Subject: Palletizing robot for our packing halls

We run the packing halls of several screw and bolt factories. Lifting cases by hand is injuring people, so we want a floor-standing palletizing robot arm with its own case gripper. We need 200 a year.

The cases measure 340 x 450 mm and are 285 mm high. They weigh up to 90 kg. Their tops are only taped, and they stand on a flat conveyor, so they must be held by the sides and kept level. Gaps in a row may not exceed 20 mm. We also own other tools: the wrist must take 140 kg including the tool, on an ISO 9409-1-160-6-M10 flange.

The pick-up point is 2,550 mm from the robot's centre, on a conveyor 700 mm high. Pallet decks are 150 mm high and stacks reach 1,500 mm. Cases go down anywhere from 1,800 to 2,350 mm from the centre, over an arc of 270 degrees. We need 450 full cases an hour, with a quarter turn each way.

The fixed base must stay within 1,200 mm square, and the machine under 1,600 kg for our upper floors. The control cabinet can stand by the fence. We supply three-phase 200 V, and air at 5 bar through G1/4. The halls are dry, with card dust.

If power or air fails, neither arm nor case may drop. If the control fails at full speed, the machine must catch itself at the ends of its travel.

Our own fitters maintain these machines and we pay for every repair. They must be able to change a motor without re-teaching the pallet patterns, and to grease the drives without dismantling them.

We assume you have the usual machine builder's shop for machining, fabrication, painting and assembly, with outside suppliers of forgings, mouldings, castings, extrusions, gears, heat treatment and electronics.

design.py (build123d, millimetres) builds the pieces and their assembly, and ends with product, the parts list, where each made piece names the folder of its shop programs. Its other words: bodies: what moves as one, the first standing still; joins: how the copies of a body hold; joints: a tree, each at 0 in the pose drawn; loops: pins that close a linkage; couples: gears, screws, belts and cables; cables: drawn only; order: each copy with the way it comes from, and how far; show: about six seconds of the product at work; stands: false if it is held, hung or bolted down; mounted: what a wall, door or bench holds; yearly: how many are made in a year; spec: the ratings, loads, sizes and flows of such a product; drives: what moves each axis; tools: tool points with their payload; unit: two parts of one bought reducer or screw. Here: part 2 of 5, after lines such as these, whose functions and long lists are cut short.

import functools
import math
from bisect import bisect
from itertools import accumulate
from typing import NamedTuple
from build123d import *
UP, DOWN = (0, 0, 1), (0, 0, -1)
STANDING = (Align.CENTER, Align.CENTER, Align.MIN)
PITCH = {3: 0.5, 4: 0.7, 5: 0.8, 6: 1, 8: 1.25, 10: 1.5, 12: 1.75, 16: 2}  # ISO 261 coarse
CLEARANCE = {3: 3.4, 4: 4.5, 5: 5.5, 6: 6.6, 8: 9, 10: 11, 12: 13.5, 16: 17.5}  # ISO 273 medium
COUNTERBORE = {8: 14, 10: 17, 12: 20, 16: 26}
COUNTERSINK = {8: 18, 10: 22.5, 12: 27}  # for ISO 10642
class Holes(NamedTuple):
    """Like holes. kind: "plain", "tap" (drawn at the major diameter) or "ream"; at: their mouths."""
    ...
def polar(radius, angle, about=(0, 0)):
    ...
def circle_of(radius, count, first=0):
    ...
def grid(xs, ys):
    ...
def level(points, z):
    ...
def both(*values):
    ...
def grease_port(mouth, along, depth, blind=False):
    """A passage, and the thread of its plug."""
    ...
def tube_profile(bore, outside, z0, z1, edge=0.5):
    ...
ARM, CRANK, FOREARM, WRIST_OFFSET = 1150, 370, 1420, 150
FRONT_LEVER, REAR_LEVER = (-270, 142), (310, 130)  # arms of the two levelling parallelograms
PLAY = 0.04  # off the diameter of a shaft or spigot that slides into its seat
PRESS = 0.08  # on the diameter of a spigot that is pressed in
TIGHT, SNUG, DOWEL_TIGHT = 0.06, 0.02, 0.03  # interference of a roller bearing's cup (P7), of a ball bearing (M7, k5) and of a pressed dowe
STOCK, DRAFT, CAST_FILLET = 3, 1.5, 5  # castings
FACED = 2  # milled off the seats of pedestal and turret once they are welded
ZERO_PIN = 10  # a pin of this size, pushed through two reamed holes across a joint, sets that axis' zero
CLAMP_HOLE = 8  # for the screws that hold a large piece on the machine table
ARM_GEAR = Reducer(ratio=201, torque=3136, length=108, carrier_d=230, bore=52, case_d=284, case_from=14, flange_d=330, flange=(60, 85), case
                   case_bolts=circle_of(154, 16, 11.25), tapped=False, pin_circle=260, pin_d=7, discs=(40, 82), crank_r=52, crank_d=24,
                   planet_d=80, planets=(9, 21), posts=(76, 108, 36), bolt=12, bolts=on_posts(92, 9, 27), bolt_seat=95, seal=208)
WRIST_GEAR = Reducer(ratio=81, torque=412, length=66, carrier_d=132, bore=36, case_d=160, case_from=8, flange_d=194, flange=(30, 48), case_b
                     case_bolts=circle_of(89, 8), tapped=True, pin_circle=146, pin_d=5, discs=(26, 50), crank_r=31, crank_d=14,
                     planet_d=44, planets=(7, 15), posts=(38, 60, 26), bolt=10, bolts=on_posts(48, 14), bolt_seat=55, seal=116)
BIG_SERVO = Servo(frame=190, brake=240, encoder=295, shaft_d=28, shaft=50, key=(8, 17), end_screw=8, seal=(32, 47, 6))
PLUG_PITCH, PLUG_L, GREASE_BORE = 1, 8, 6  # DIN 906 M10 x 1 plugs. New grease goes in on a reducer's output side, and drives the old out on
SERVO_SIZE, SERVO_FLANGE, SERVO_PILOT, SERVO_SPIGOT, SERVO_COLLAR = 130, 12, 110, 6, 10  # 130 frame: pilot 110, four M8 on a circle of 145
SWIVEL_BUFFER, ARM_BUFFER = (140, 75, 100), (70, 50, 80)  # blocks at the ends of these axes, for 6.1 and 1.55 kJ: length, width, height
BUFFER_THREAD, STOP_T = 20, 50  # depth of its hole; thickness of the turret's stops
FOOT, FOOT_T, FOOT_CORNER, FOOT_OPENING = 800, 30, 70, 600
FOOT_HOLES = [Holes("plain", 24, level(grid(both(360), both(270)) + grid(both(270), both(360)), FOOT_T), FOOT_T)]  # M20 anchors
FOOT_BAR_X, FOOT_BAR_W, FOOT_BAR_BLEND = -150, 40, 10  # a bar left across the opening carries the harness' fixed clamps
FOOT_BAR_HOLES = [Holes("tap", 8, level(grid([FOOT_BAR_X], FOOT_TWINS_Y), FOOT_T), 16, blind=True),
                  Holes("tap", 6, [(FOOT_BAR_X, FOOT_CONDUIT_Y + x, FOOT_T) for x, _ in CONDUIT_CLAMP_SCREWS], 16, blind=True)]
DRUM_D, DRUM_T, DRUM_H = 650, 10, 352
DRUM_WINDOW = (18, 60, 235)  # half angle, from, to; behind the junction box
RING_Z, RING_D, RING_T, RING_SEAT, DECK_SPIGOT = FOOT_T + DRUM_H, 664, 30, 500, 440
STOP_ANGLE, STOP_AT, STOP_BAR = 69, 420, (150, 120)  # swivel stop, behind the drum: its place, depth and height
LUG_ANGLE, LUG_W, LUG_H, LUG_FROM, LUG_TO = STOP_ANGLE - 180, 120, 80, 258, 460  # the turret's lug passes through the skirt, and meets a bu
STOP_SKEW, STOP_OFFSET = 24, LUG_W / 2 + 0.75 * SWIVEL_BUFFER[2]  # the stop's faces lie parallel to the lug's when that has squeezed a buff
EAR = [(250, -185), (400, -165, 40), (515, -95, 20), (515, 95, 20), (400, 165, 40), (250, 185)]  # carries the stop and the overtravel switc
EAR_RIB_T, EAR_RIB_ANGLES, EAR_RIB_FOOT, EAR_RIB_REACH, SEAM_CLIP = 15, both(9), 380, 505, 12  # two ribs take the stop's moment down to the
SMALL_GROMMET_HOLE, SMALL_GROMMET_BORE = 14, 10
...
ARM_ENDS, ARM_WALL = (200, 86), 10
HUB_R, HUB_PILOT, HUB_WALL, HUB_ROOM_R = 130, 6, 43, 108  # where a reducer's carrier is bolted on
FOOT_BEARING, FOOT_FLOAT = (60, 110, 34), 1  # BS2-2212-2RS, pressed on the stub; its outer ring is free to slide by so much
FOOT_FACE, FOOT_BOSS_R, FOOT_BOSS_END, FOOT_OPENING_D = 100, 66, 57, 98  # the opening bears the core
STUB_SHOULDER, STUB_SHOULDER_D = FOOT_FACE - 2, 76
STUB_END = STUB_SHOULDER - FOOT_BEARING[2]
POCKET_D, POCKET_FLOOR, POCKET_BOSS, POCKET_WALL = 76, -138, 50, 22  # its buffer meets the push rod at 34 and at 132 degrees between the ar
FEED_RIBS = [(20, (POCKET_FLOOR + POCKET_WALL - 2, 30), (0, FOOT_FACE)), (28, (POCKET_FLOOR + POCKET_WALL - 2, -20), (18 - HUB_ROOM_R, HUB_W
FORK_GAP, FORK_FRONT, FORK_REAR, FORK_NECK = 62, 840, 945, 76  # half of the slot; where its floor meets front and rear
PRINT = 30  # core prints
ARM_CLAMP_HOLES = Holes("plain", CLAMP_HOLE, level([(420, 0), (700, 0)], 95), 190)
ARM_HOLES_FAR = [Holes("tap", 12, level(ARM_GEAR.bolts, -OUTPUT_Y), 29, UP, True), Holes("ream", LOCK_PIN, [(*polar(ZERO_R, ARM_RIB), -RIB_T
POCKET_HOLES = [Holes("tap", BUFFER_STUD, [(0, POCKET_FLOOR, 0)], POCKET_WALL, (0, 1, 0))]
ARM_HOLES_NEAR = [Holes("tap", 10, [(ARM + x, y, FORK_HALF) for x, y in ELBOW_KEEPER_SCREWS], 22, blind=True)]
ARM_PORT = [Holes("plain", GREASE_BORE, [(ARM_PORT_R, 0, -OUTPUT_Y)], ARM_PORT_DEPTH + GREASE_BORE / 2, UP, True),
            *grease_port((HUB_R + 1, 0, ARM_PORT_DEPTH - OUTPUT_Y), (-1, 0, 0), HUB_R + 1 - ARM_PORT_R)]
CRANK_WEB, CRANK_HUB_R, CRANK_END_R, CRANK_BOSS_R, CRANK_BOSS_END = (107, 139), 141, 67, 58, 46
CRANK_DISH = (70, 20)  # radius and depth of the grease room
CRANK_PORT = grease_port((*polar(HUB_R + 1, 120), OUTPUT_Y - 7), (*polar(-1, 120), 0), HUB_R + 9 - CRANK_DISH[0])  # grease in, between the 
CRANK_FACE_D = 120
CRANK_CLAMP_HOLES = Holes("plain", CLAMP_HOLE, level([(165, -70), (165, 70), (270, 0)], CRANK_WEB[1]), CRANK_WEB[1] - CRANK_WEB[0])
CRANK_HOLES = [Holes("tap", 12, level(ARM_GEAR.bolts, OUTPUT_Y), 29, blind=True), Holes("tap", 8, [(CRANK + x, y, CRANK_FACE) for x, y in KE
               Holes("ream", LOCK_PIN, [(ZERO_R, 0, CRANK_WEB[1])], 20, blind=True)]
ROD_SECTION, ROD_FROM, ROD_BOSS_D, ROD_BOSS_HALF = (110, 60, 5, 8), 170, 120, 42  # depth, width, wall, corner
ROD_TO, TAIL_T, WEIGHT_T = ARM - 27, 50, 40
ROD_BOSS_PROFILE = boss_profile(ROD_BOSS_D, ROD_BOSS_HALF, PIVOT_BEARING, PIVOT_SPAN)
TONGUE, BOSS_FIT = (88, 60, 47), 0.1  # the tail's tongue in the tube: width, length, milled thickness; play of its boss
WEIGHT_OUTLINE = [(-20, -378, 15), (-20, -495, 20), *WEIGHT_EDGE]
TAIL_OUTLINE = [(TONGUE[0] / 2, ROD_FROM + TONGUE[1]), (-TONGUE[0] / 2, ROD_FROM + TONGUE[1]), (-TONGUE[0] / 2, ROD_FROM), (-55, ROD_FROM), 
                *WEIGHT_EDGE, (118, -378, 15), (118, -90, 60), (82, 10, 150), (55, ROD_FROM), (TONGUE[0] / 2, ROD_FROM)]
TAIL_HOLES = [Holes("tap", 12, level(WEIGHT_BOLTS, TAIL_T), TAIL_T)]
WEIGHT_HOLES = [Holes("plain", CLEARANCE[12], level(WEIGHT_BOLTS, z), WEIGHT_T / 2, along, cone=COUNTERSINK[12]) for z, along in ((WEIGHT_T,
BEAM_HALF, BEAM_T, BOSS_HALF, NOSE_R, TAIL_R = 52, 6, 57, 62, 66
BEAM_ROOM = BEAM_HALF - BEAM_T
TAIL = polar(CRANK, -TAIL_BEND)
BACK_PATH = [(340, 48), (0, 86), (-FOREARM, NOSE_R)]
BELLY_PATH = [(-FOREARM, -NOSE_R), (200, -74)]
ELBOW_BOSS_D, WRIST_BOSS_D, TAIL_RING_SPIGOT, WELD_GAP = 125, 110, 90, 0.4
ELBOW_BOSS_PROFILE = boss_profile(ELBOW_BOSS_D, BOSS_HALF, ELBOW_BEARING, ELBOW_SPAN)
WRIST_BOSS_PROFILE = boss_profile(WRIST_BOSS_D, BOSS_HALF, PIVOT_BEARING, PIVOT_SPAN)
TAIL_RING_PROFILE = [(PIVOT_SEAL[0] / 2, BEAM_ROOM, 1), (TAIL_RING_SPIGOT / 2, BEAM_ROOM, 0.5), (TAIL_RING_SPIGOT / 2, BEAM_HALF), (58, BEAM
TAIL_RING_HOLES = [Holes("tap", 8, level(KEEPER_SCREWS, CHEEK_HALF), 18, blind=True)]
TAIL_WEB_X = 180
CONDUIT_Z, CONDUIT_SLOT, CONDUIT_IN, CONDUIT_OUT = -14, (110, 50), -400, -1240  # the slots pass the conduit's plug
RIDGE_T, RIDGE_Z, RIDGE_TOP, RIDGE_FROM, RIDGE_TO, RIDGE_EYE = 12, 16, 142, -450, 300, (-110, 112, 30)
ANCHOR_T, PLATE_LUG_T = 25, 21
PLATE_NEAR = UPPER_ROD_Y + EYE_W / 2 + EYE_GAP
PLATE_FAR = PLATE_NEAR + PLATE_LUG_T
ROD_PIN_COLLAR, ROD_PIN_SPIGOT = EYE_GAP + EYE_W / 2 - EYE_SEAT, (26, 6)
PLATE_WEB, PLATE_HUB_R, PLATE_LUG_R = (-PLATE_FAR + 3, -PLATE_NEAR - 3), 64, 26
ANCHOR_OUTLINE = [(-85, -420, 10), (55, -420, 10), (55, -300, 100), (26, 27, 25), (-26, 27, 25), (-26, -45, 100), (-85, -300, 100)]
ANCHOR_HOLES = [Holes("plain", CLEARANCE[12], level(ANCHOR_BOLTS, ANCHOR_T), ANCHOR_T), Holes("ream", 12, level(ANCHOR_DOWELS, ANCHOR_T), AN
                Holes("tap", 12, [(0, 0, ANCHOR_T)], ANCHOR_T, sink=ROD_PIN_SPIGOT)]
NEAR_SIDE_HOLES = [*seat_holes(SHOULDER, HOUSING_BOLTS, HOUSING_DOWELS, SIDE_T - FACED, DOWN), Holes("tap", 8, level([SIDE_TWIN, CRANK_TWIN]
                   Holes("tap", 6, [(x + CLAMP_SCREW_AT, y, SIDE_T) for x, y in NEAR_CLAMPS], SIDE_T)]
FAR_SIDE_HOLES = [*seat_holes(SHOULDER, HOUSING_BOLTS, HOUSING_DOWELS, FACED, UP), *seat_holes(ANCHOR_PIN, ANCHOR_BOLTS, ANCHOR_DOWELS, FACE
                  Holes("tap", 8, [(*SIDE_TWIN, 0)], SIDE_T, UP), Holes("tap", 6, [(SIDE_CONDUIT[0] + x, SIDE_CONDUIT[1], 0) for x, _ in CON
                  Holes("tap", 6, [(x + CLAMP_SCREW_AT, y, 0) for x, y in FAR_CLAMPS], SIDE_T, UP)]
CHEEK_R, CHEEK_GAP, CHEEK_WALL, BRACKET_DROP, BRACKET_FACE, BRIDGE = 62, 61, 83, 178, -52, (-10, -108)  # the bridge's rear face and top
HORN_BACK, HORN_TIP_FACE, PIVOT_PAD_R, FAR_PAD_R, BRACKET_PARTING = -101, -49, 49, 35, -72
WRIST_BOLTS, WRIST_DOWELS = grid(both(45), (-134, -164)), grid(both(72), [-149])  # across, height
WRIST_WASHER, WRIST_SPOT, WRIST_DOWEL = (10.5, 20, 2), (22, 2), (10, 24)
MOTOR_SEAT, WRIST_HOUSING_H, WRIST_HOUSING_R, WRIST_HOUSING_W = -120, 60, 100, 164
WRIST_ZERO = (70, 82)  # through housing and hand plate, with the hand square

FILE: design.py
HOSE_CLIP, HOSE_CLIP_FLOOR, HOSE_CLIP_WAYS, HOSE_CLIP_AT = (40, 16, 14), 3, both(12), (58, 30)  # twin clips for hose and lead; the place of that on the housing
WRIST_HOUSING_BACK, WRIST_SINK = WRIST_OFFSET + BRACKET_FACE, 9
WRIST_OUTPUT = MOTOR_SEAT - WRIST_HOUSING_H - WRIST_GEAR.flange[1]
WRIST_SEAT_DEPTH = WRIST_GEAR.length - WRIST_GEAR.flange[1] + 3
WRIST_SERVO_BOLTS = circle_of(72.5, 4)
WRIST_HOUSING_HOLES = [Holes("plain", CLEARANCE[8], level(WRIST_GEAR.case_bolts, WRIST_HOUSING_H), WRIST_HOUSING_H, sink=(COUNTERBORE[8], WRIST_SINK)),
                       Holes("tap", 8, level(WRIST_SERVO_BOLTS, WRIST_HOUSING_H), 15, blind=True), Holes("ream", ZERO_PIN, [(*WRIST_ZERO, WRIST_HOUSING_H)], WRIST_HOUSING_H)]
WRIST_HOUSING_BACK_HOLES = [Holes(kind, d, [(WRIST_HOUSING_BACK, y, z - MOTOR_SEAT + WRIST_HOUSING_H) for y, z in places], depth, (-1, 0, 0), True)
                            for kind, d, places, depth in (("tap", 10, WRIST_BOLTS, 21), ("ream", WRIST_DOWEL[0] - DOWEL_TIGHT, WRIST_DOWELS, WRIST_DOWEL[1] / 2 + 1))]
HOSE_CLIP_HOLES = [Holes("tap", 6, [(HOSE_CLIP_AT[0], -WRIST_HOUSING_R, HOSE_CLIP_AT[1])], 15, (0, 1, 0), True)]
WRIST_PLUG_HOLES = [h for s in (-1, 1) for h in grease_port((28, s * WRIST_HOUSING_R, 36), (0, -s, 0), 57)]  # grease out
WRIST_BOX, WRIST_BOX_AT = (104, 66, 52), (-152, 72)
WRIST_BOX_SCREWS, WRIST_LID_SCREWS = grid(both(18), [0]), grid(both(46), both(27))
WRIST_PLUG_Z, WRIST_PLUG_L, CONDUIT_PLUG_X, HAND_PLUG_X, MOTOR_PLUGS_Y = 26, 22, 24, -20, (-11, 11)
CONDUIT_END, AIR_BRANCH_Z = (40, 36), 27  # the conduit's plug, and the union in its side by which the air leaves ahead of the box
WRIST_BOARD, WRIST_BOARD_HOLES = (78, 50), grid(both(34), both(20))
BOARD_PLUG_X, BOARD_PLUG_Y, BOARD_PLUG_H = 29, -3.75, 7  # middles of the wrist board's two plugs
BRACKET_CLAMP_HOLES = Holes("plain", CLAMP_HOLE, level([(-265, 60), (-82, 18)], -CHEEK_GAP), -HORN_BACK - CHEEK_GAP)
BRACKET_HOLES_NEAR = [Holes("tap", 8, level(KEEPER_SCREWS, CHEEK_HALF), 18, blind=True)]
BRACKET_HOLES_FAR = [Holes("tap", 12, [(*FRONT_LEVER, -CHEEK_HALF)], CHEEK_HALF + HORN_TIP_FACE, UP, sink=ROD_PIN_SPIGOT)]
BRACKET_BOLT_HOLES = Holes("plain", CLEARANCE[10], [(BRIDGE[0], z, y) for y, z in WRIST_BOLTS], BRIDGE[0] - BRACKET_FACE, (-1, 0, 0), sink=WRIST_SPOT)
BRACKET_DOWEL_HOLES = Holes("ream", WRIST_DOWEL[0], [(BRACKET_FACE, z, y) for y, z in WRIST_DOWELS], WRIST_DOWEL[1] / 2 + 1, (1, 0, 0), True)
BRACKET_BOX_HOLES = Holes("tap", 5, [(WRIST_BOX_AT[0] + x, WRIST_BOX_AT[1] + y, -CHEEK_GAP) for x, y in WRIST_BOX_SCREWS], 12, blind=True)
TOOL_H, TOOL_D, TOOL_RIM, TOOL_RECESS = 42, 200, 22, (100, 8)  # ISO 9409-1-160-6-M10
TOOL_BOLTS, TOOL_DOWEL = circle_of(80, 6, 30), (80, 0)  # so turned that the bolts pass between the cylinders
TOOL_NECK, TOOL_PORT_R, TOOL_PORT_Z = 72, 40, 31  # grease in, through the neck to a planet's room
TOOL_PROFILE = [(0, TOOL_RECESS[1]), (TOOL_RECESS[0] / 2, TOOL_RECESS[1]), (TOOL_RECESS[0] / 2, 0, 0.5), (TOOL_D / 2, 0, 1), (TOOL_D / 2, TOOL_RIM, 1), (TOOL_NECK, TOOL_RIM), (TOOL_NECK, TOOL_H + 5, 1),
                (WRIST_GEAR.carrier_d / 2, TOOL_H + 5, 0.5), (WRIST_GEAR.carrier_d / 2, TOOL_H), (20, TOOL_H), (20, TOOL_H - 4), (0, TOOL_H - 4)]
TOOL_HOLES = [Holes("tap", 10, level(WRIST_GEAR.bolts, TOOL_H), 19, blind=True), Holes("tap", 10, level(TOOL_BOLTS, 0), TOOL_RIM, UP), Holes("ream", 10 - DOWEL_TIGHT, [(*TOOL_DOWEL, 0)], 14, UP, True)]
TOOL_PORT = [Holes("plain", GREASE_BORE, [(*polar(TOOL_PORT_R, 120), TOOL_H)], TOOL_H - TOOL_PORT_Z - 1),
             *grease_port((*polar(TOOL_NECK, 120), TOOL_PORT_Z), (*polar(-1, 120), 0), TOOL_NECK - TOOL_PORT_R + 2 * GREASE_BORE, True)]
FLANGE_DROP = WRIST_OUTPUT - TOOL_H

# ---- Gripper: origin on the tool flange; upright plates are drawn as (across, height)
# A blade on -x stands fast and goes down beside the last case; the jaw on +x opens toward the free side of the row
CASE, CASE_TOP = (340, 450, 285), -147
HAND_HALF, HAND_W, HAND_T, BAR_T, BAR_BOTTOM = 165, 450, 15, 30, -140
GUIDE_D, GUIDE_L, GUIDE_Y, GUIDE_Z = 30, 712, 185, -55  # the shafts travel with the jaw, in ball bushes in both bars
JAW_TRAVEL, SQUEEZE = 50, 10  # the jaw's stroke from the case outward, and what is left to press into it
CYLINDER_Y, CYLINDER_SIZE, CYLINDER_L, CYLINDER_BORE, CYLINDER_ROD, PISTON_W = 115, 77, 109, 63, 16, 16  # ISO 21287
CYLINDER_END = (CYLINDER_L - JAW_TRAVEL - SQUEEZE - PISTON_W) / 2
CYLINDER_SCREWS, CYLINDER_PORTS = grid(both(28.25), both(28.25)), (14, CYLINDER_L - 14)
REEDS_AT, REED = [CYLINDER_END + PISTON_W / 2 + z for z in (0, JAW_TRAVEL)], (5, 6, 24)  # one reports the jaw open, the other a case gripped
PAD_T, PAD_TOP, JAW_T, JAW_TOP, JAW_BOTTOM, CARRIAGE_T, CARRIAGE_TOP = 4, -150, 12, -95, -400, 35, -20
CASE_X = PAD_T - HAND_HALF + CASE[0] / 2
CARRIAGE_X = CASE_X + CASE[0] / 2 + PAD_T + JAW_T
BUSH, BUSH_AT = (GUIDE_D, 47, 68), 12  # ISO 10285, self-aligning, so that it follows the shaft as the grip bends it; its middle from the bar's inner face
BUSH_FIXING, BUSH_SCREW, DOG_POINT = (3.5, 4.5), (5, 16), (3.4, 2.5)  # the bush's fixing hole, and the ISO 4028 screw whose point stands in it
GUIDES, PISTONS = grid(both(GUIDE_Y), [GUIDE_Z]), grid(both(CYLINDER_Y), [GUIDE_Z])
BAR_SCREWS, JAW_SCREWS = both(68, 210), grid(both(40, 120, 190), [-118])
APRON_T, APRON_TOP, APRON_SCREWS = 6, -68, grid(both(HAND_HALF - BAR_T / 2), (-88, -122))
END_BAR, VALVE, VALVE_AT, HUB_BLOCK, HUB_BLOCK_AT = (430, 80, 12), (44, 120, 46), (-124, 0), (36, 110, 24), (124, 0)
VALVE_SCREWS, SENSOR_AT, SENSOR_D = grid([0], both(20)), (0, -152), 18
AIR_HOLES = grid([HAND_HALF - BAR_T - port for port in CYLINDER_PORTS], both(CYLINDER_Y))
REED_HOLES = grid([85], both(CYLINDER_Y + 46))
# The cassette of hose and lead, under the wrist bracket: tray and rim turn with the hand, hub and cover stand with the wrist
TRAY_T, TRAY_Z, TRAY_WALL, TRAY_PLAY, TRAY_POSTS, TRAY_POST_D = 4, 55, 12, 2, grid(both(125), both(212)), 12  # its room is 9 high, so that no turn climbs on another
TRAY_HUB_D, TRAY_ROOM_D, TRAY_D, TRAY_EAR_D = 200, 470, 486, 22
TRAY_COVER_Z, TRAY_HUB_BORE, TRAY_HUB_SCREWS = TOOL_H + WRIST_GEAR.flange[0] - TRAY_T, WRIST_GEAR.case_d + 2, circle_of(89, 4, 22.5)  # under the reducer's flange, in four of its holes
TRAY_INLET, TRAY_OUTLET = (121, -56, 26, 60), (224, 144, 20, 54)  # slots in cover and tray: radius, angle, width, length
TRAY_CLIP_ANGLE = 168
TRAY_CLIP = polar(TRAY_D / 2, TRAY_CLIP_ANGLE)
RIM_SLEEVE, HUB_SLEEVE, SLEEVE_HEAD_T = (6.4, 8.5, 13), (8.4, 10.5, 15), 1  # headed sleeves keep the screws' load off the acetal: bore, hole, head
TRAY_RIM_HOLES = [Holes("plain", RIM_SLEEVE[1], level(TRAY_POSTS, TRAY_WALL), TRAY_WALL), Holes("tap", 6, [(*TRAY_CLIP, TRAY_WALL)], TRAY_WALL)]
TRAY_HUB_HOLES = [Holes("plain", HUB_SLEEVE[1], level(TRAY_HUB_SCREWS, TRAY_WALL), TRAY_WALL)]
HAND_BORE = 90
CENTRING_PROFILE = [(0, 1 - HAND_T), ((HAND_BORE + PRESS) / 2, 1 - HAND_T, 1), ((HAND_BORE + PRESS) / 2, 0), ((TOOL_RECESS[0] - PLAY) / 2, 0),
                    ((TOOL_RECESS[0] - PLAY) / 2, TOOL_RECESS[1] - 1, 1), (0, TOOL_RECESS[1] - 1)]
GUIDE_PROFILE = [(0, -GUIDE_L / 2), (GUIDE_D / 2 - 0.01, -GUIDE_L / 2, 1), (GUIDE_D / 2 - 0.01, GUIDE_L / 2, 1), (0, GUIDE_L / 2)]  # g6
GUIDE_HOLES = [Holes("tap", 10, [(0, 0, s * GUIDE_L / 2)], 24, (0, 0, -s), True) for s in (-1, 1)]
HAND_CLEAR_HOLES = Holes("plain", CLEARANCE[8], level(grid(both(HAND_HALF - BAR_T / 2), BAR_SCREWS), HAND_T), HAND_T)
HAND_HOLES = [Holes("plain", CLEARANCE[10], level(TOOL_BOLTS, HAND_T), HAND_T), Holes("ream", 10, level([TOOL_DOWEL, WRIST_ZERO], HAND_T), HAND_T),
              Holes("plain", SMALL_GROMMET_HOLE, level(AIR_HOLES + REED_HOLES, HAND_T), HAND_T), Holes("tap", 6, level(TRAY_POSTS, HAND_T), HAND_T),
              Holes("tap", 5, [(u + x, v + y, HAND_T) for u, v in (VALVE_AT, HUB_BLOCK_AT) for x, y in VALVE_SCREWS], HAND_T), Holes("tap", SENSOR_D, [(*SENSOR_AT, HAND_T)], HAND_T, pitch=1)]
BUSH_HOLES = [Holes("tap", BUSH_SCREW[0], [(s * HAND_W / 2, GUIDE_Z, BUSH_AT)], HAND_W / 2 - GUIDE_Y - BUSH[1] / 2 + 1, (-s, 0, 0)) for s in (-1, 1)]
FRAME_BAR_HOLES = [Holes("plain", CYLINDER_ROD + 5, level(PISTONS, BAR_T), BAR_T),
                   Holes("plain", CLEARANCE[8], [(u + x, v + y, BAR_T) for u, v in PISTONS for x, y in CYLINDER_SCREWS], BAR_T, sink=(COUNTERBORE[8], 9))]
BLADE_BAR_HOLES = [Holes("tap", 8, level(JAW_SCREWS, BAR_T), BAR_T)]
BAR_EDGE_HOLES = [Holes("tap", 8, [(x, -HAND_T, BAR_T / 2) for x in BAR_SCREWS], 18, (0, -1, 0), True),
                  *[Holes("tap", 8, [(s * HAND_W / 2, y, BAR_T / 2) for _, y in APRON_SCREWS[:2]], 17, (-s, 0, 0), True) for s in (-1, 1)], *BUSH_HOLES]
CARRIAGE_HOLES = [Holes("plain", CLEARANCE[10], level(PISTONS, CARRIAGE_T), CARRIAGE_T), Holes("tap", 8, level(JAW_SCREWS, CARRIAGE_T), CARRIAGE_T)]
CARRIAGE_EDGE_HOLES = [Holes("tap", 8, [(s * HAND_W / 2, GUIDE_Z, CARRIAGE_T / 2)], HAND_W / 2 - GUIDE_Y - 13, (-s, 0, 0)) for s in (-1, 1)]
JAW_HOLES = [Holes("plain", CLEARANCE[8], level(JAW_SCREWS, 0), JAW_T, UP, cone=COUNTERSINK[8])]
END_BAR_HOLES = [Holes("plain", CLEARANCE[10], level(GUIDES, END_BAR[2]), END_BAR[2])]


# ======== Features that many pieces share; each works on the part that is being built
def chamfered(profile):
    """The corners of a turned profile, with its chamfers cut."""
    points = []
    for before, (r, z, *edge), after in zip(profile[-1:] + profile, profile, profile[1:] + profile[:1]):
        for other in (before, after) if edge else ():
            share = edge[0] / math.dist((r, z), other[:2])
            points.append((r + (other[0] - r) * share, z + (other[1] - z) * share))
        points += [] if edge else [(r, z)]
    return points


def outline(points):
    """The face inside a polygon whose corners may carry a radius."""
    area = sum(p[0] * q[1] - q[0] * p[1] for p, q in zip(points, points[1:] + points[:1]))
    face = Face(Wire.make_polygon([p[:2] for p in points[:: 1 if area > 0 else -1]]))
    for x, y, *radius in points:
        if radius:
            face = face.fillet_2d(radius[0], [face.vertices().sort_by_distance((x, y, 0))[0]])
    return face


def turn(profile, at=(0, 0), mode=Mode.ADD):
    """Revolves a profile about an upright axis."""
    with BuildSketch(Plane.XZ) as half:
        Polygon(*chamfered(profile), align=None)
    revolve(Pos(*at) * half.sketch, Axis((*at, 0), UP), mode=mode)


def barrel(d, z0, z1, at=((0, 0),), mode=Mode.ADD):
    """Upright cylinders from z0 to z1."""
    with Locations(*level(at, min(z0, z1))):
        Cylinder(d / 2, abs(z1 - z0), align=STANDING, mode=mode)


def bore(d, z0, z1, at=((0, 0),)):
    barrel(d, z0, z1, at, Mode.SUBTRACT)


def seat(d, mouth, floor, at=(0, 0), lead=1):
    """A bored seat with a lead-in at its mouth."""
    way = math.copysign(1, floor - mouth)
    turn([(0, mouth), (d / 2 + lead, mouth), (d / 2, mouth + way * lead), (d / 2, floor), (0, floor)], at, Mode.SUBTRACT)


def skim(z, way):
    """Faces off all that stands beyond z."""
    with Locations((0, 0, z + way * 100)):
        Box(4000, 4000, 200, mode=Mode.SUBTRACT)


def drill(*groups):
    """Cuts holes; a blind thread has three pitches of core hole under it."""
    for h in groups:
        pitch = h.pitch or PITCH.get(h.d, 0)
        with Locations(*[Plane(p, z_dir=h.along).location for p in h.at]):
            Cylinder(h.d / 2, h.depth, align=STANDING, mode=Mode.SUBTRACT)
            if h.kind == "tap" and h.blind:
                Cylinder((h.d - pitch) / 2, h.depth + 3 * pitch, align=STANDING, mode=Mode.SUBTRACT)
            if h.sink:
                Cylinder(h.sink[0] / 2, h.sink[1], align=STANDING, mode=Mode.SUBTRACT)
            if h.cone:
                Cone(h.cone / 2, 0, h.cone / 2, align=STANDING, mode=Mode.SUBTRACT)


def turned(profile, holes=()):
    with BuildPart() as part:
        turn(profile)
        drill(*holes)
    return part.part


def fold(path, thickness, radius, width):
    """A bent strip: path is its outer face, and it bends to the left."""
    normals = [Vector(a[1] - b[1], b[0] - a[0]).normalized() for a, b in zip(path, path[1:])]
    inner = [Vector(*p) + (m + n) * (thickness / (1 + m.dot(n))) for p, m, n in zip(path, normals[:1] + normals, normals + normals[-1:])]
    inner = [(p.X, p.Y) for p in inner]
    corners = [path[0], *[(*p, radius + thickness) for p in path[1:-1]], path[-1], inner[-1], *[(*p, radius) for p in inner[-2:0:-1]], inner[0]]
    extrude(outline(corners), width / 2, both=True)


def cast_web(face, z0, z1, parting=None, edge=4):
    """A cast slab, drafted both ways from its parting, with rounded edges."""
    parting = (z0 + z1) / 2 if parting is None else parting
    with BuildPart(mode=Mode.PRIVATE) as web:
        for z in (z0, z1):
            extrude(Pos(0, 0, parting) * face, abs(z - parting), dir=UP if z > parting else DOWN, taper=DRAFT)
        ends = web.faces().filter_by(Plane.XY).sort_by(Axis.Z)
        fillet(ends[0].edges() + ends[-1].edges(), edge)
    return web.part


def cast_boss(radius, root, top, at=(0, 0), blend=CAST_FILLET, mode=Mode.ADD):
    """A drafted boss that blends into the face at root."""
    way, foot = math.copysign(1, top - root), radius + abs(top - root) * math.tan(math.radians(DRAFT))
    corners = [(0, root - way), (foot + blend, root - way), (foot + blend, root), (foot, root, blend * 0.95), (radius, top), (0, top)] if blend else [(0, root), (foot, root), (radius, top), (0, top)]
    revolve(Pos(*at) * (Plane.XZ * outline(corners)), Axis((*at, 0), UP), mode=mode)


def hull(*circles):
    """The outline that a belt takes round circles (x, y, radius), listed anticlockwise."""
    runs = []
    for (x0, y0, r0), (x1, y1, r1) in zip(circles, circles[1:] + circles[:1]):
        out = math.degrees(math.atan2(y1 - y0, x1 - x0) - math.acos((r0 - r1) / math.hypot(x1 - x0, y1 - y0)))
        runs.append((polar(r0, out, (x0, y0)), polar(r1, out, (x1, y1))))
    edges = []
    for (a, b), (c, _) in zip(runs, runs[1:] + runs[:1]):
        edges += [Edge.make_line(a, b), Edge.make_tangent_arc(b, Vector(*b) - Vector(*a), c)]
    return Face(Wire(edges))


def teeth(count):
    """An involute spur gear of 20 degrees, with a tooth on +x."""
    pitch_r, angle = MODULE * count / 2, math.radians(20)
    base, root, tip = pitch_r * math.cos(angle), pitch_r - 1.25 * MODULE, pitch_r + MODULE
    involute = lambda a: math.tan(a) - a
    half = lambda r: math.degrees((math.pi * MODULE / 2 - BACKLASH) / 2 / pitch_r + involute(angle) - involute(math.acos(min(base / r, 1))))
    radii, edges = [root + (tip - root) * k / 5 for k in range(6)], []
    for middle in (360 * k / count for k in range(count)):
        rise, fall = [polar(r, middle - half(r)) for r in radii], [polar(r, middle + half(r)) for r in radii[::-1]]
        edges += [Edge.make_spline([Vector(p) for p in rise]), Edge.make_three_point_arc(rise[-1], polar(tip, middle), fall[0]), Edge.make_spline([Vector(p) for p in fall]),
                  Edge.make_three_point_arc(fall[-1], polar(root, middle + 180 / count), polar(root, middle + 360 / count - half(root)))]
    return Face(Wire(edges))


def height_on(path, x):
    """y at x on a line through points."""
    a, b = next((a, b) for a, b in zip(path, path[1:]) if min(a[0], b[0]) <= x <= max(a[0], b[0]))
    return a[1] + (b[1] - a[1]) * (x - a[0]) / (b[0] - a[0])


# ======== The lofted body of the lower arm
def section(x, y0, y1, z0, z1, n, mid, slope):
    """The outline across X at x: y0 to y1 wide at height mid, z0 to z1 high, n its fullness. Both halves lean in from mid by slope, the draft."""
    y, half, edges = (y0 + y1) / 2, (y1 - y0) / 2, []
    for high in (z1 - mid, z0 - mid):
        lean = min(slope * abs(high), 0.6 * half)
        turns = [k * math.pi / 400 for k in range(401)]
        rise = [abs(math.sin(t)) ** (2 / n) if 0 < k < 400 else 0 for k, t in enumerate(turns)]
        fine = [Vector(x, y + (half - lean * r) * math.copysign(abs(math.cos(t)) ** (2 / n), math.cos(t)), mid + high * r) for t, r in zip(turns, rise)]
        run = [0, *accumulate((b - a).length for a, b in zip(fine, fine[1:]))]
        spots = [(bisect(run, s := run[-1] * k / 20) - 1, s) for k in range(1, 20)]
        points = [fine[0], *(fine[i] + (fine[i + 1] - fine[i]) * ((s - run[i]) / (run[i + 1] - run[i])) for i, s in spots), fine[-1]]
        ways = [Vector(0, -lean, way * high).normalized() * (run[-1] / 20) for way in (1, -1)]
        edges.append(Edge.make_spline(points, ways, parameters=list(range(21)), scale=False))
    return Wire(edges)


def rounded(row, depth):
    """Rows that close an end over depth as a barrel about Z, which narrows at its tip for draft."""
    x, y0, y1, z0, z1, n, mid = row
    y, out = (y0 + y1) / 2, []
    for f in (0.12, 0.2, 0.3, 0.4, 0.5, 0.6, 0.7, 0.8, 0.87, 0.93, 0.97, 0.99, 1):
        high = 1 - (1 - f) ** 4 * 1.3
        out.append((x + depth * (1 - math.sqrt(1 - f * f)), y + (y0 - y) * f, y + (y1 - y) * f, mid + (z0 - mid) * high, mid + (z1 - mid) * high, n, mid))
    return out


def even(rows, count=40):
    """Rows at even steps, on curves that pass through the given ones and never overshoot them."""
    steps = [math.hypot(b[0] - a[0], max(abs(v - u) for u, v in zip(a[1:5], b[1:5]))) for a, b in zip(rows, rows[1:])]
    rates = [[(v - u) / h for u, v in zip(a, b)] for a, b, h in zip(rows, rows[1:], steps)]
    slopes = [rates[0], *([2 * p * q / (p + q) if p * q > 0 else 0 for p, q in zip(a, b)] for a, b in zip(rates, rates[1:])), rates[-1]]
    out = []
    for i in range(count):
        s, k = i * sum(steps) / (count - 1), 0
        while k < len(steps) - 1 and s > steps[k]:
            s, k = s - steps[k], k + 1
        t, h = s / steps[k], steps[k]
        out.append([(1 + 2 * t) * (1 - t) ** 2 * a + t * (1 - t) ** 2 * h * p + t * t * (3 - 2 * t) * b + t * t * (t - 1) * h * q for a, b, p, q in zip(rows[k], rows[k + 1], slopes[k], slopes[k + 1])])
    return out


def body(rows, start, end, wall=0):
    """A smooth solid along X through rows, closed by barrels of radius start and end; with wall, the room inside it."""
    near = lambda rows, k: (rows[max(k - 1, 0)], rows[min(k + 1, len(rows) - 1)])
    slope = lambda a, b, i: (b[i] - a[i]) / (b[0] - a[0])
    rows = [(r[0], *(r[i] + wall * math.hypot(1, slope(*near(rows, k), i)) * (1 if i % 2 else -1) for i in range(1, 5)), *r[5:]) for k, r in enumerate(rows)]
    first, last = (rows[0][0] + wall, *rows[0][1:]), (rows[-1][0] - wall, *rows[-1][1:])
    rows = even(rounded(first, start - wall) + rows[1:-1] + rounded(last, wall - end)[::-1])
    steep = [min(math.hypot(1, max(abs(slope(*near(rows, k), i)) for i in (1, 2))), 4) for k in range(len(rows))]
    return Solid.make_loft([section(*r, math.tan(math.radians(DRAFT)) * s) for r, s in zip(rows, steep)])


# ======== Pedestal
def make_foot_plate():
    with BuildPart() as part:
        with BuildSketch() as plan:
            Rectangle(FOOT, FOOT)
            chamfer(plan.vertices(), FOOT_CORNER)
            Circle(FOOT_OPENING / 2, mode=Mode.SUBTRACT)
            with Locations((FOOT_BAR_X, 0)):
                Rectangle(FOOT_BAR_W, FOOT_OPENING)
            fillet([v for wire in plan.face().inner_wires() for v in wire.vertices() if abs(v.X - FOOT_BAR_X) < FOOT_BAR_W], FOOT_BAR_BLEND)
        extrude(amount=FOOT_T)
        drill(*FOOT_HOLES, *FOOT_BAR_HOLES)
    return part.part

def make_drum():
    half_angle, bottom, top = DRUM_WINDOW
    with BuildPart() as part:
        turn(tube_profile(DRUM_D - 2 * DRUM_T, DRUM_D, 0, DRUM_H, None))
        with BuildSketch(Plane.XY.offset(bottom)):
            Polygon((0, 0), polar(DRUM_D, 180 - half_angle), polar(DRUM_D, 180 + half_angle), align=None)
        extrude(amount=top - bottom, mode=Mode.SUBTRACT)
        drill(*DRUM_HOLES)
    return part.part


def ring_blank(hole):
    with BuildPart() as part:
        with BuildSketch():
            Circle(RING_D / 2)
            add(Rot(0, 0, STOP_ANGLE) * outline(EAR))
            Circle(hole / 2, mode=Mode.SUBTRACT)
        extrude(amount=RING_T)
    return part.part


def make_top_ring():
    blank = ring_blank(DECK_SPIGOT)
    with BuildPart() as part:
        add(blank)
        bore(RING_SEAT, RING_T - FACED, RING_T)
        seat(DECK_SPIGOT, RING_T - FACED, 0)
        drill(RING_CLAMP_HOLES, *RING_HOLES)
    return part.part


def make_stop_block():
    deep, high = STOP_BAR
    spread = deep / 2 * math.tan(math.radians(STOP_SKEW))
    with BuildPart() as part:
        extrude(outline([(-deep / 2, spread - STOP_HALF), (deep / 2, -STOP_HALF - spread), (deep / 2, STOP_HALF + spread), (-deep / 2, STOP_HALF - spread)]), high / 2, both=True)
        drill(*STOP_HOLES)
    return part.part


def make_ear_rib():
    """Drawn as (radius, height), with its corners clipped for the drum's seams."""
    wall = DRUM_D / 2
    with BuildPart() as part:
        extrude(outline([(wall, SEAM_CLIP), (wall + SEAM_CLIP, 0), (EAR_RIB_FOOT, 0), (EAR_RIB_REACH, DRUM_H - 30, 20), (EAR_RIB_REACH, DRUM_H), (wall + SEAM_CLIP, DRUM_H),
                         (wall, DRUM_H - SEAM_CLIP)]), EAR_RIB_T)
    return part.part


def make_junction_box():
    with BuildPart() as part:
        fold(BOX_PATH, BOX_T, BOX_BEND, BOX_H)
        with BuildSketch(Plane.YZ.offset(BOX_X)):
            RectangleRounded(*BOX_WINDOW, 10)
        extrude(amount=BOX_T, mode=Mode.SUBTRACT)
        drill(*BOX_HOLES)
    return part.part


def make_box_end():
    with BuildPart() as part:
        with BuildSketch():
            add(outline([(BOX_X, BOX_W / 2, BOX_BEND + BOX_T), (BOX_X, -BOX_W / 2, BOX_BEND + BOX_T), (-DRUM_D / 4, -BOX_W / 2), (-DRUM_D / 4, BOX_W / 2)]))
            Circle(DRUM_D / 2, mode=Mode.SUBTRACT)
        extrude(amount=BOX_T)
    return part.part


def make_socket_plate():
    with BuildPart() as part:
        with BuildSketch():
            RectangleRounded(*LID[:2], 6)
            for socket, place in SOCKETS:
                with Locations(place):
                    Circle(socket.shell_d / 2 - 0.5, mode=Mode.SUBTRACT)
            with Locations(INLET_AT):
                Circle(INLET_D / 2 + 0.25, mode=Mode.SUBTRACT)
            with Locations(*LID_SCREWS):
                Circle(CLEARANCE[4] / 2, mode=Mode.SUBTRACT)
        extrude(amount=LID[2])
        drill(*LID_HOLES)
    return part.part


def circuit_board(size, holes, pegs=()):
    with BuildPart() as part:
        with BuildSketch():
            Rectangle(*size)
            with Locations(*holes):
                Circle(1.6, mode=Mode.SUBTRACT)
        extrude(amount=BOARD_T)
        for x, y in pegs:
            bore(CELL_PEG_D, 0, BOARD_T, [(CELL_AT[0] + x, CELL_AT[1] + y)])
    return part.part


def make_battery_board():
    return circuit_board(BATTERY_BOARD, BATTERY_BOARD_HOLES, CELL_PEGS)


# ======== Swivel drive
def make_deck():
    return turned(DECK_PROFILE, DECK_HOLES)


def make_cable_tube():
    return turned(TUBE_PROFILE, TUBE_HOLES)


def make_tube_liner():
    with BuildPart() as part:
        turn(LINER_PROFILE)
        fillet(part.edges().filter_by(GeomType.CIRCLE).group_by(Axis.Z)[-1].sort_by(SortBy.RADIUS)[0], BELL_R)
        drill(*LINER_HOLES)
    return part.part


def make_centre_gear():
    with BuildPart() as part:
        extrude(teeth(GEAR_TEETH), GEAR_W)
        barrel(2 * GEAR_PROFILE[3][0], GEAR_W, GEAR_HUB)
        seat(GEAR_BORE, 0, GEAR_HUB, lead=0.5)
        seat(GEAR_BORE, GEAR_HUB, 0, lead=0.5)
        drill(*GEAR_HOLES)
    return part.part


def keyway(servo, z0, z1):
    with Locations((0, 0, z0)):
        Box(servo.key[1] + KEYWAY_OVER, servo.key[0], z1 - z0, align=(Align.MIN, Align.CENTER, Align.MIN), mode=Mode.SUBTRACT)


def make_pinion():
    with BuildPart() as part:
        extrude(teeth(PINION_TEETH), PINION_W)
        turn([(0, PINION_W), *PINION_PROFILE[3:5], (0, PINION_L)])
        seat(BIG_SERVO.shaft_d, 0, PINION_L, lead=0.5)
        seat(BIG_SERVO.shaft_d, PINION_L, 0, lead=0.5)
        keyway(BIG_SERVO, 0, PINION_L)
    return part.part


def make_pinion_washer():
    return turned(PINION_WASHER_PROFILE, PINION_WASHER_HOLES)


def make_swivel_table():
    with BuildPart() as part:
        turn(TABLE_PROFILE)
        seat(SERVO_PILOT, TABLE_H, TABLE_H - SERVO_SPIGOT - 1, (-GEAR_CENTRES, 0), 0.5)
        bore(PINION_POCKET, PINION_FLOOR, TABLE_H, [(-GEAR_CENTRES, 0)])
        drill(*TABLE_HOLES)
    return part.part


# ======== Turret
def floor_blank():
    with BuildPart() as part:
        with BuildSketch():
            Circle(FLOOR_D / 2)
            Rectangle(-FLOOR_FRONT, 2 * TURRET_HALF, align=(Align.MAX, Align.CENTER))
            add(Rot(0, 0, LUG_ANGLE) * outline(FLOOR_TAB))
            Circle(TABLE_BOSS / 2 + 10, mode=Mode.SUBTRACT)
            with Locations((-GEAR_CENTRES / 2 - 37, 0)):
                RectangleRounded(GEAR_CENTRES + 74, SERVO_SIZE + 10, 10, mode=Mode.SUBTRACT)
            with Locations(*TABLE_PLUGS):
                Circle(15, mode=Mode.SUBTRACT)
        extrude(amount=FLOOR_T)
    return part.part


def make_turret_floor():
    blank = floor_blank()
    with BuildPart() as part:
        add(blank)
        bore(FLOOR_SEAT, 0, FACED)
        drill(FLOOR_CLAMP_HOLES, *FLOOR_HOLES)
    return part.part


def make_skirt():
    """An open ring, which runs clockwise from +x."""
    with BuildPart() as part:
        with BuildSketch(Plane.XZ):
            Polygon(*tube_profile(FLOOR_D - 2 * SKIRT_T, FLOOR_D, 0, SKIRT_H, None), align=None)
        revolve(axis=Axis((0, 0, 0), DOWN), revolution_arc=360 - 2 * SKIRT_GAP)
    return part.part


def make_stop_lug():
    with BuildPart() as part:
        Box(LUG_W, LUG_H, LUG_TO - LUG_FROM, align=STANDING)
    return part.part


def side_blank(grommet):
    with BuildPart() as part:
        extrude(outline([*SIDE_REAR, *BUFFER_NOTCH, *SIDE_NOSE]), SIDE_T)
        bore(GROMMET_HOLE, 0, SIDE_T, [grommet])
    return part.part


def turret_side(blank, seat_to, z, holes):
    front, top = SIDE_FRONT - 1, SIDE_TOP + 1
    with BuildPart() as part:
        add(blank)
        extrude(Pos(0, 0, z) * outline([(front, SEAT_Z), (seat_to, SEAT_Z, SEAT_CORNER), (seat_to, top), (front, top)]), FACED, dir=UP, mode=Mode.SUBTRACT)
        drill(*holes)
    return part.part


def make_near_side():
    return turret_side(side_blank(NEAR_GROMMET), NEAR_SEAT_TO, SIDE_T - FACED, NEAR_SIDE_HOLES)


def make_far_side():
    return turret_side(side_blank(FAR_GROMMET), FAR_SEAT_TO, 0, FAR_SIDE_HOLES)


def make_turret_front():
    with BuildPart() as part:
        fold(FRONT_PATH, WALL_T, WALL_BEND, 2 * TURRET_ROOM)
        with BuildSketch(Plane((FRONT_X, HATCH_Z, 0), x_dir=UP, z_dir=(1, 0, 0))):
            RectangleRounded(*HATCH, 30)
        extrude(amount=WALL_T, mode=Mode.SUBTRACT)
        drill(*FRONT_HOLES)
    return part.part


def make_turret_tie():
    with BuildPart() as part:
        fold(TIE_PATH, TIE_T, TIE_BEND, 2 * TURRET_ROOM)
        with BuildSketch(Plane((TIE_VENT[0], height_on(TIE_PATH[2:], TIE_VENT[0]), 0), z_dir=(*polar(1, -90 - TIE_RISE), 0))):
            Circle(TIE_VENT[1] / 2)
        extrude(amount=TIE_T, mode=Mode.SUBTRACT)
        drill(*TIE_HOLES)
    return part.part


def make_turret_roof():
    with BuildPart() as part:
        fold(ROOF_PATH, TIE_T, TIE_BEND, 2 * TURRET_ROOM)
    return part.part


def make_arm_stop():
    """Its origin is the foot of the buffer, and x runs along the roof."""
    long, high, wide = ARM_STOP
    low, top, slant = ARM_STOP_LOW, ARM_STOP_LOW + high, math.tan(math.radians(ARM_STOP_MITRE))
    with BuildPart() as part:
        extrude(outline([(low * slant, low), (long, low), (long, top), (top * slant, top)]), wide / 2, both=True)
        drill(*ARM_STOP_HOLES)
    return part.part


def make_crank_stop():
    """Its origin lies under the foot of the buffer."""
    with BuildPart() as part:
        Box(*CRANK_STOP, STOP_T, align=(Align.MIN, Align.CENTER, Align.MIN))
        drill(*CRANK_STOP_HOLES)
    return part.part


def make_weight_stop():
    with BuildPart() as part:
        extrude(outline(WEIGHT_STOP), STOP_T)
        drill(*WEIGHT_STOP_HOLES)
    return part.part


def make_hatch_cover():
    with BuildPart() as part:
        with BuildSketch():
            RectangleRounded(*COVER[:2], 12)
            with Locations(*COVER_SCREWS):
                Circle(CLEARANCE[6] / 2, mode=Mode.SUBTRACT)
            with GridLocations(0, 22, 1, 9):  # vents for the swivel motor
                SlotOverall(140, 6, mode=Mode.SUBTRACT)
        extrude(amount=COVER[2])
    return part.part


@functools.cache
def housing_casting():
    with BuildSketch() as plan:
        Circle(HOUSING_R)
        add(outline([(-HOUSING_R, 0), (-HOUSING_R, -HOUSING_DROP, 14), (HOUSING_R, -HOUSING_DROP, 14), (HOUSING_R, 0)]))
    pad = outline([(x, y, 10) for x, y in ((6 - HOUSING_R, 6 - HOUSING_DROP), (HOUSING_R - 6, 6 - HOUSING_DROP), (HOUSING_R - 6, HOUSING_PAD), (6 - HOUSING_R, HOUSING_PAD))])
    web, hole = cast_web(plan.sketch.face(), HOUSING_RELIEF, HOUSING_T, HOUSING_PARTING), ARM_GEAR.case_d / 2 - STOCK
    with BuildPart() as part:
        add(web)
        extrude(Pos(0, 0, HOUSING_RELIEF) * pad, HOUSING_RELIEF + STOCK, dir=DOWN, taper=10)
        cast_boss(HOUSING_BOSS_R, HOUSING_T, HOUSING_H + STOCK)
        turn([(0, 0), (hole, 0), (hole - 1, HOUSING_PARTING), (hole, HOUSING_H + STOCK), (0, HOUSING_H + STOCK)], mode=Mode.SUBTRACT)
    return part.part


def make_shoulder_housing():
    casting = housing_casting()
    with BuildPart() as part:
        add(casting)
        skim(0, -1)
        skim(HOUSING_H, 1)
        seat(ARM_GEAR.case_d, HOUSING_H, 0)
        drill(HOUSING_CLAMP_HOLES, *HOUSING_HOLES)
    return part.part


def make_motor_adapter():
    return turned(ADAPTER_PROFILE, ADAPTER_HOLES)


def make_anchor_plate():
    with BuildPart() as part:
        extrude(outline(ANCHOR_OUTLINE), ANCHOR_T)
        drill(*ANCHOR_HOLES)
    return part.part


# ======== Lower arm and crank
def keeper_outline(grow=0):
    with BuildSketch() as plan:
        Circle(KEEPER_R + grow)
        add(outline([(0, KEEPER_R + grow), (-KEEPER_TAIL - grow, KEEPER_R + grow, 12), (-KEEPER_TAIL - grow, -KEEPER_R - grow, 12), (0, -KEEPER_R - grow)]))
    return plan.sketch.face()


def stop_rib(root, angle):
    """The plan of a rib that meets a buffer."""
    tip, half = RIB_R + ARM_BUFFER[0] / 2 + 3, RIB_HALF + 1
    return Rot(0, 0, angle) * outline([(root, -half, 4), (tip, -half, 6), (tip, half, 6), (root, half, 4)])


def fork_slot(back=0):
    """All that lies beyond the sloping floor of the fork, or beyond a line so far behind it."""
    rise, wide, end = (FORK_REAR - FORK_FRONT) / 180, 90 + 2 * PRINT, ARM_ROWS[-1][0] + 2 * PRINT
    middle = (FORK_FRONT + FORK_REAR) / 2 - back
    return outline([(middle - rise * wide, wide), (middle + rise * wide, -wide), (end, -wide), (end, wide)])


def feed_rib(thick, *crest):
    """A drafted rib on the inside of the foot's rear wall, with a rounded crest."""
    rear, sections = ARM_ROWS[0][1], []
    for y, z in crest:
        half = thick / 2 + abs(z - crest[0][1]) * math.tan(math.radians(DRAFT))
        sections.append(Pos(0, 0, z) * outline([(-half, rear), (half, rear), (half, y, CAST_FILLET), (-half, y, CAST_FILLET)]))
    with BuildPart() as rib:
        loft(sections, ruled=True)
    return rib.part


@functools.cache
def lower_arm_skin():
    """The casting's outside, with stock on its pads."""
    skin, pad = body(ARM_ROWS, *ARM_ENDS), Pos(ARM, 0, FORK_GAP + 4) * keeper_outline(5)
    rib = Pos(0, 0, -RIB_ROOT) * stop_rib(HUB_ROOM_R + 8, ARM_RIB)
    with BuildPart() as part:
        add(skin)
        cast_boss(HUB_R, -40, -OUTPUT_Y - HUB_PILOT - STOCK, blend=0)
        extrude(rib, RIB_TOP - RIB_ROOT, dir=DOWN, taper=DRAFT)
        cast_boss(FOOT_BOSS_R, FOOT_BOSS_END, FOOT_FACE + STOCK, blend=0)
        cast_boss(KEEPER_R - 8, -FORK_GAP - 4, -FORK_HALF - STOCK, (ARM, 0), blend=0)
        extrude(pad, FORK_HALF + STOCK - FORK_GAP - 4, taper=DRAFT)
    return part.part


@functools.cache
def lower_arm_core():
    """The room inside, the fork's slot and the cored holes, with their prints."""
    room, reach = body(ARM_ROWS, *ARM_ENDS, ARM_WALL), FORK_HALF + STOCK + PRINT
    ribs = [feed_rib(*rib) for rib in FEED_RIBS]
    with BuildPart() as part:
        add(room)
        extrude(fork_slot(ARM_WALL + 3), 200, both=True, mode=Mode.SUBTRACT)
        cast_boss(HUB_ROOM_R, -40, HUB_WALL - OUTPUT_Y, blend=0)
        with Locations(Location((0, POCKET_FLOOR + POCKET_WALL, 0), (90, 0, 0))):
            Cylinder(POCKET_BOSS, 2 * POCKET_BOSS, align=STANDING, mode=Mode.SUBTRACT)
        cast_boss(FOOT_BOSS_R, FOOT_FACE, FOOT_BOSS_END, blend=0, mode=Mode.SUBTRACT)
        add(ribs, mode=Mode.SUBTRACT)  # the core box rounds their roots to R5; drawn sharp
        cast_boss(FOOT_OPENING_D / 2, 40, FOOT_FACE + STOCK + PRINT, blend=0)
        with Locations(Location((FORK_FRONT + 20, 0, 0), (0, 90, 0))):
            Cylinder(FORK_NECK / 2, 130)
        for way in (-1, 1):
            extrude(fork_slot(), FORK_GAP, dir=(0, 0, way), taper=DRAFT)
            cast_boss(ELBOW_SEAL[0] / 2 - STOCK - 3, way * 30, way * reach, (ARM, 0), blend=0)
    return part.part


def pocket_core():
    """Forms the buffer's pocket in the rear of the foot; it lies on the parting, with its print."""
    with BuildPart() as part:
        with Locations(Location((0, POCKET_FLOOR, 0), (90, 0, 0))):
            Cylinder(POCKET_D / 2, POCKET_FLOOR - ARM_ROWS[0][1] + 2 * PRINT, align=STANDING)
        fillet(part.edges().filter_by(GeomType.CIRCLE).sort_by(Axis.Y)[-1], CAST_FILLET)
    return part.part


def make_lower_arm():
    skin, core, pocket = lower_arm_skin(), lower_arm_core(), pocket_core()
    with BuildPart() as part:
        add(skin)
        add([core, pocket], mode=Mode.SUBTRACT)
        skim(-OUTPUT_Y - HUB_PILOT, -1)
        seat(ARM_GEAR.carrier_d, -OUTPUT_Y - HUB_PILOT, -OUTPUT_Y)
        bore(2 * FOOT_BOSS_R + 2, FOOT_FACE, FOOT_FACE + 2 * STOCK)
        seat(FOOT_BEARING[1] + SNUG, FOOT_FACE, STUB_END - FOOT_FLOAT)
        skim(FORK_HALF, 1)
        bore(2 * KEEPER_R, -FORK_HALF, -FORK_HALF - 10, [(ARM, 0)])
        for way in (-1, 1):
            seat(ELBOW_SEAL[0], way * FORK_HALF, 0, (ARM, 0))
        drill(ARM_CLAMP_HOLES, *ARM_HOLES_FAR, *ARM_HOLES_NEAR, *POCKET_HOLES, *ARM_PORT)
    return part.part

@functools.cache
def crank_casting():
    """Without the cored hole of its pin."""
    web, top = cast_web(hull((0, 0, CRANK_HUB_R), (CRANK, 0, CRANK_END_R)), *CRANK_WEB, edge=3), OUTPUT_Y + HUB_PILOT + STOCK
    rib = cast_web(stop_rib(HUB_ROOM_R + 12, CRANK_RIB), CRANK_WEB[0] + 2, RIB_TOP, sum(CRANK_WEB) / 2, 3)
    half = ARM_BUFFER[0] / 2 + 1
    heel = Pos(CRANK, 0) * Rot(0, 0, -90 - HEEL_STOP) * outline([(HEEL[0], -half, 4), (HEEL[1], -half, 6), (HEEL[1], half, 6), (HEEL[0], half, 4)])
    heel = cast_web(heel, CRANK_WEB[0] + 2, RIB_TOP, sum(CRANK_WEB) / 2, 3)
    with BuildPart() as part:
        add([web, rib, heel])
        cast_boss(HUB_R, CRANK_WEB[1], top)
        turn([(0, OUTPUT_Y - CRANK_DISH[1]), (CRANK_DISH[0] - 10, OUTPUT_Y - CRANK_DISH[1]), (CRANK_DISH[0], OUTPUT_Y + STOCK), (ARM_GEAR.carrier_d / 2 - STOCK - 1, OUTPUT_Y + STOCK),
              (ARM_GEAR.carrier_d / 2 - STOCK, top), (0, top)], mode=Mode.SUBTRACT)
        cast_boss(CRANK_BOSS_R, CRANK_WEB[1], CRANK_FACE + STOCK, (CRANK, 0), blend=3)
        cast_boss(CRANK_BOSS_R - 3, CRANK_WEB[0], CRANK_BOSS_END - STOCK, (CRANK, 0))
        cast_boss(STUB_SHOULDER_D / 2, CRANK_WEB[0], STUB_SHOULDER - STOCK)
        cast_boss(FOOT_BEARING[0] / 2 + STOCK, STUB_SHOULDER, STUB_END - STOCK, blend=0)
    return part.part


def make_crank():
    casting, stub = crank_casting(), (FOOT_BEARING[0] + SNUG) / 2
    with BuildPart() as part:
        add(casting)
        bore(STUB_SHOULDER_D + 2 * STOCK, STUB_END - 2 * STOCK, STUB_SHOULDER)
        turn([(0, STUB_END), (stub, STUB_END, 1), (stub, STUB_SHOULDER), (0, STUB_SHOULDER)])
        skim(OUTPUT_Y + HUB_PILOT, 1)
        skim(CRANK_BOSS_END, -1)
        seat(ARM_GEAR.carrier_d, OUTPUT_Y + HUB_PILOT, OUTPUT_Y)
        bore(CRANK_FACE_D, CRANK_FACE, RIB_TOP, [(CRANK, 0)])
        seat(PIVOT_SEAL[0], CRANK_FACE, CRANK_BOSS_END, (CRANK, 0))
        drill(CRANK_CLAMP_HOLES, *CRANK_HOLES, *CRANK_PORT)
    return part.part


# ======== Push rod
def make_rod_tube():
    deep, wide, wall, corner = ROD_SECTION
    with BuildPart() as part:
        with BuildSketch(Plane.XZ.offset(-ROD_FROM)):
            RectangleRounded(deep, wide, corner)
            RectangleRounded(deep - 2 * wall, wide - 2 * wall, corner - wall, mode=Mode.SUBTRACT)
        extrude(amount=ROD_FROM - ROD_TO)
        bore(ROD_BOSS_D, -wide, wide, [(0, ARM)])
    return part.part


def tail_blank(hole):
    with BuildPart() as part:
        extrude(outline(TAIL_OUTLINE), TAIL_T)
        bore(hole, 0, TAIL_T)
    return part.part


def make_rod_tail():
    blank, step = tail_blank(ROD_BOSS_D + BOSS_FIT), (TAIL_T - TONGUE[2]) / 2
    with BuildPart() as part:
        add(blank)
        with Locations(*[(0, ROD_FROM, z) for z in (0, TAIL_T - step)]):
            Box(*TONGUE[:2], step, align=(Align.CENTER, Align.MIN, Align.MIN), mode=Mode.SUBTRACT)
        drill(*TAIL_HOLES)
    return part.part


def make_rod_boss():
    return turned(ROD_BOSS_PROFILE)


def make_weight_plate():
    with BuildPart() as part:
        extrude(outline(WEIGHT_OUTLINE), WEIGHT_T)
        drill(*WEIGHT_HOLES)
    return part.part


# ======== Forearm
def make_forearm_side():
    with BuildPart() as part:
        with BuildSketch():
            add(outline([BACK_PATH[0], (*BACK_PATH[1], 2 * BEAM_T), BACK_PATH[2], *BELLY_PATH, (270, -75, 60), polar(TAIL_R, 235, TAIL), polar(TAIL_R, 20, TAIL), (385, 43, 30)]))
            with Locations(TAIL):
                Circle(TAIL_R)
            with Locations((-FOREARM, 0)):
                Circle(NOSE_R)
        extrude(amount=BEAM_T)
        for d, at in ((ELBOW_BOSS_D, (0, 0)), (WRIST_BOSS_D, (-FOREARM, 0)), (TAIL_RING_SPIGOT, TAIL)):
            bore(d + WELD_GAP, 0, BEAM_T, [at])
    return part.part


def conduit_slots():
    along = Vector(*BACK_PATH[1]) - Vector(*BACK_PATH[2])
    return [Plane((x, height_on(BACK_PATH, x), CONDUIT_Z), x_dir=along, z_dir=along.cross(Vector(UP))) for x in (CONDUIT_IN, CONDUIT_OUT)]


def make_forearm_back():
    with BuildPart() as part:
        fold(BACK_PATH, BEAM_T, BEAM_T, 2 * BEAM_ROOM)
        with BuildSketch(*conduit_slots()):
            SlotOverall(*CONDUIT_SLOT)
        extrude(amount=BEAM_T, mode=Mode.SUBTRACT)
    return part.part


def make_forearm_belly():
    with BuildPart() as part:
        Box(math.dist(*BELLY_PATH), 2 * BEAM_ROOM, BEAM_T, align=(Align.MIN, Align.CENTER, Align.MIN))
    return part.part


def make_tail_web():
    """A bulkhead, with its corners clipped for the seams."""
    top, bottom = height_on(BACK_PATH, TAIL_WEB_X + BEAM_T) - BEAM_T - 0.05, height_on(BELLY_PATH, TAIL_WEB_X) + BEAM_T
    with BuildPart() as part:
        with BuildSketch() as plan:
            with Locations((0, (top + bottom) / 2)):
                Rectangle(2 * BEAM_ROOM, top - bottom)
            chamfer(plan.vertices(), 8)
        extrude(amount=BEAM_T)
    return part.part


def make_forearm_ridge():
    foot = lambda x, lift=0: (x, height_on(BACK_PATH, x) + lift)
    with BuildPart() as part:
        extrude(outline([foot(RIDGE_FROM), foot(0), foot(RIDGE_TO), foot(RIDGE_TO, 12), (20, RIDGE_TOP, 80), (-180, RIDGE_TOP, 80), foot(RIDGE_FROM, 12)]), RIDGE_T)
        bore(RIDGE_EYE[2], 0, RIDGE_T, [RIDGE_EYE[:2]])  # lifting eye
    return part.part


def make_elbow_boss():
    return turned(ELBOW_BOSS_PROFILE)


def make_wrist_boss():
    return turned(WRIST_BOSS_PROFILE)


def make_tail_ring():
    return turned(TAIL_RING_PROFILE, TAIL_RING_HOLES)


# ======== Pins, sleeves and caps
def make_elbow_shaft():
    return turned(ELBOW_SHAFT_PROFILE, ELBOW_SHAFT_HOLES)


def make_pivot_pin():
    return turned(PIVOT_PIN_PROFILE, PIVOT_PIN_HOLES)


def make_crank_pin():
    return turned(CRANK_PIN_PROFILE, CRANK_PIN_HOLES)


def make_elbow_sleeve():
    return turned(ELBOW_SLEEVE_PROFILE)


def make_pivot_sleeve():
    return turned(PIVOT_SLEEVE_PROFILE)


def make_crank_sleeve():
    return turned(CRANK_SLEEVE_PROFILE)


def make_bearing_spacer():
    return turned(SPACER_PROFILE)


def shim(bearing, size, screws):
    with BuildPart() as part:
        barrel(bearing[0] - 3, 0, PRELOAD_GAP)
        bore(CLEARANCE[size], 0, PRELOAD_GAP, screws)
    return part.part


def make_pivot_shim():
    return shim(PIVOT_BEARING, 8, PIN_SCREWS)


def make_elbow_shim():
    return shim(ELBOW_BEARING, 10, ELBOW_SCREWS)


def make_keeper_cap():
    return turned(KEEPER_CAP_PROFILE, KEEPER_CAP_HOLES)


def make_end_cap():
    return turned(END_CAP_PROFILE, END_CAP_HOLES)


def make_elbow_cap():
    return turned(ELBOW_CAP_PROFILE, ELBOW_CAP_HOLES)


def make_elbow_keeper():
    plan = keeper_outline()
    with BuildPart() as part:
        extrude(plan, CAP_T)
        drill(*ELBOW_KEEPER_HOLES)
    return part.part


# ======== Levelling linkage
@functools.cache
def elbow_plate_casting():
    """Without the cored hole of its hub."""
    web = cast_web(hull((0, 0, PLATE_HUB_R + 10), (*REAR_LEVER, PLATE_LUG_R + 9), (*FRONT_LEVER, PLATE_LUG_R + 9)), *PLATE_WEB, edge=3)
    with BuildPart() as part:
        add(web)
        cast_boss(PLATE_HUB_R, PLATE_WEB[1], STOCK - PLATE_BEARINGS_AT)
        cast_boss(PLATE_HUB_R, PLATE_WEB[0], -STOCK - ELBOW_END)
        for lug in (FRONT_LEVER, REAR_LEVER):
            cast_boss(PLATE_LUG_R, PLATE_WEB[1], STOCK - PLATE_NEAR, lug, blend=4)
            cast_boss(PLATE_LUG_R, PLATE_WEB[0], -STOCK - PLATE_FAR, lug, blend=4)
    return part.part
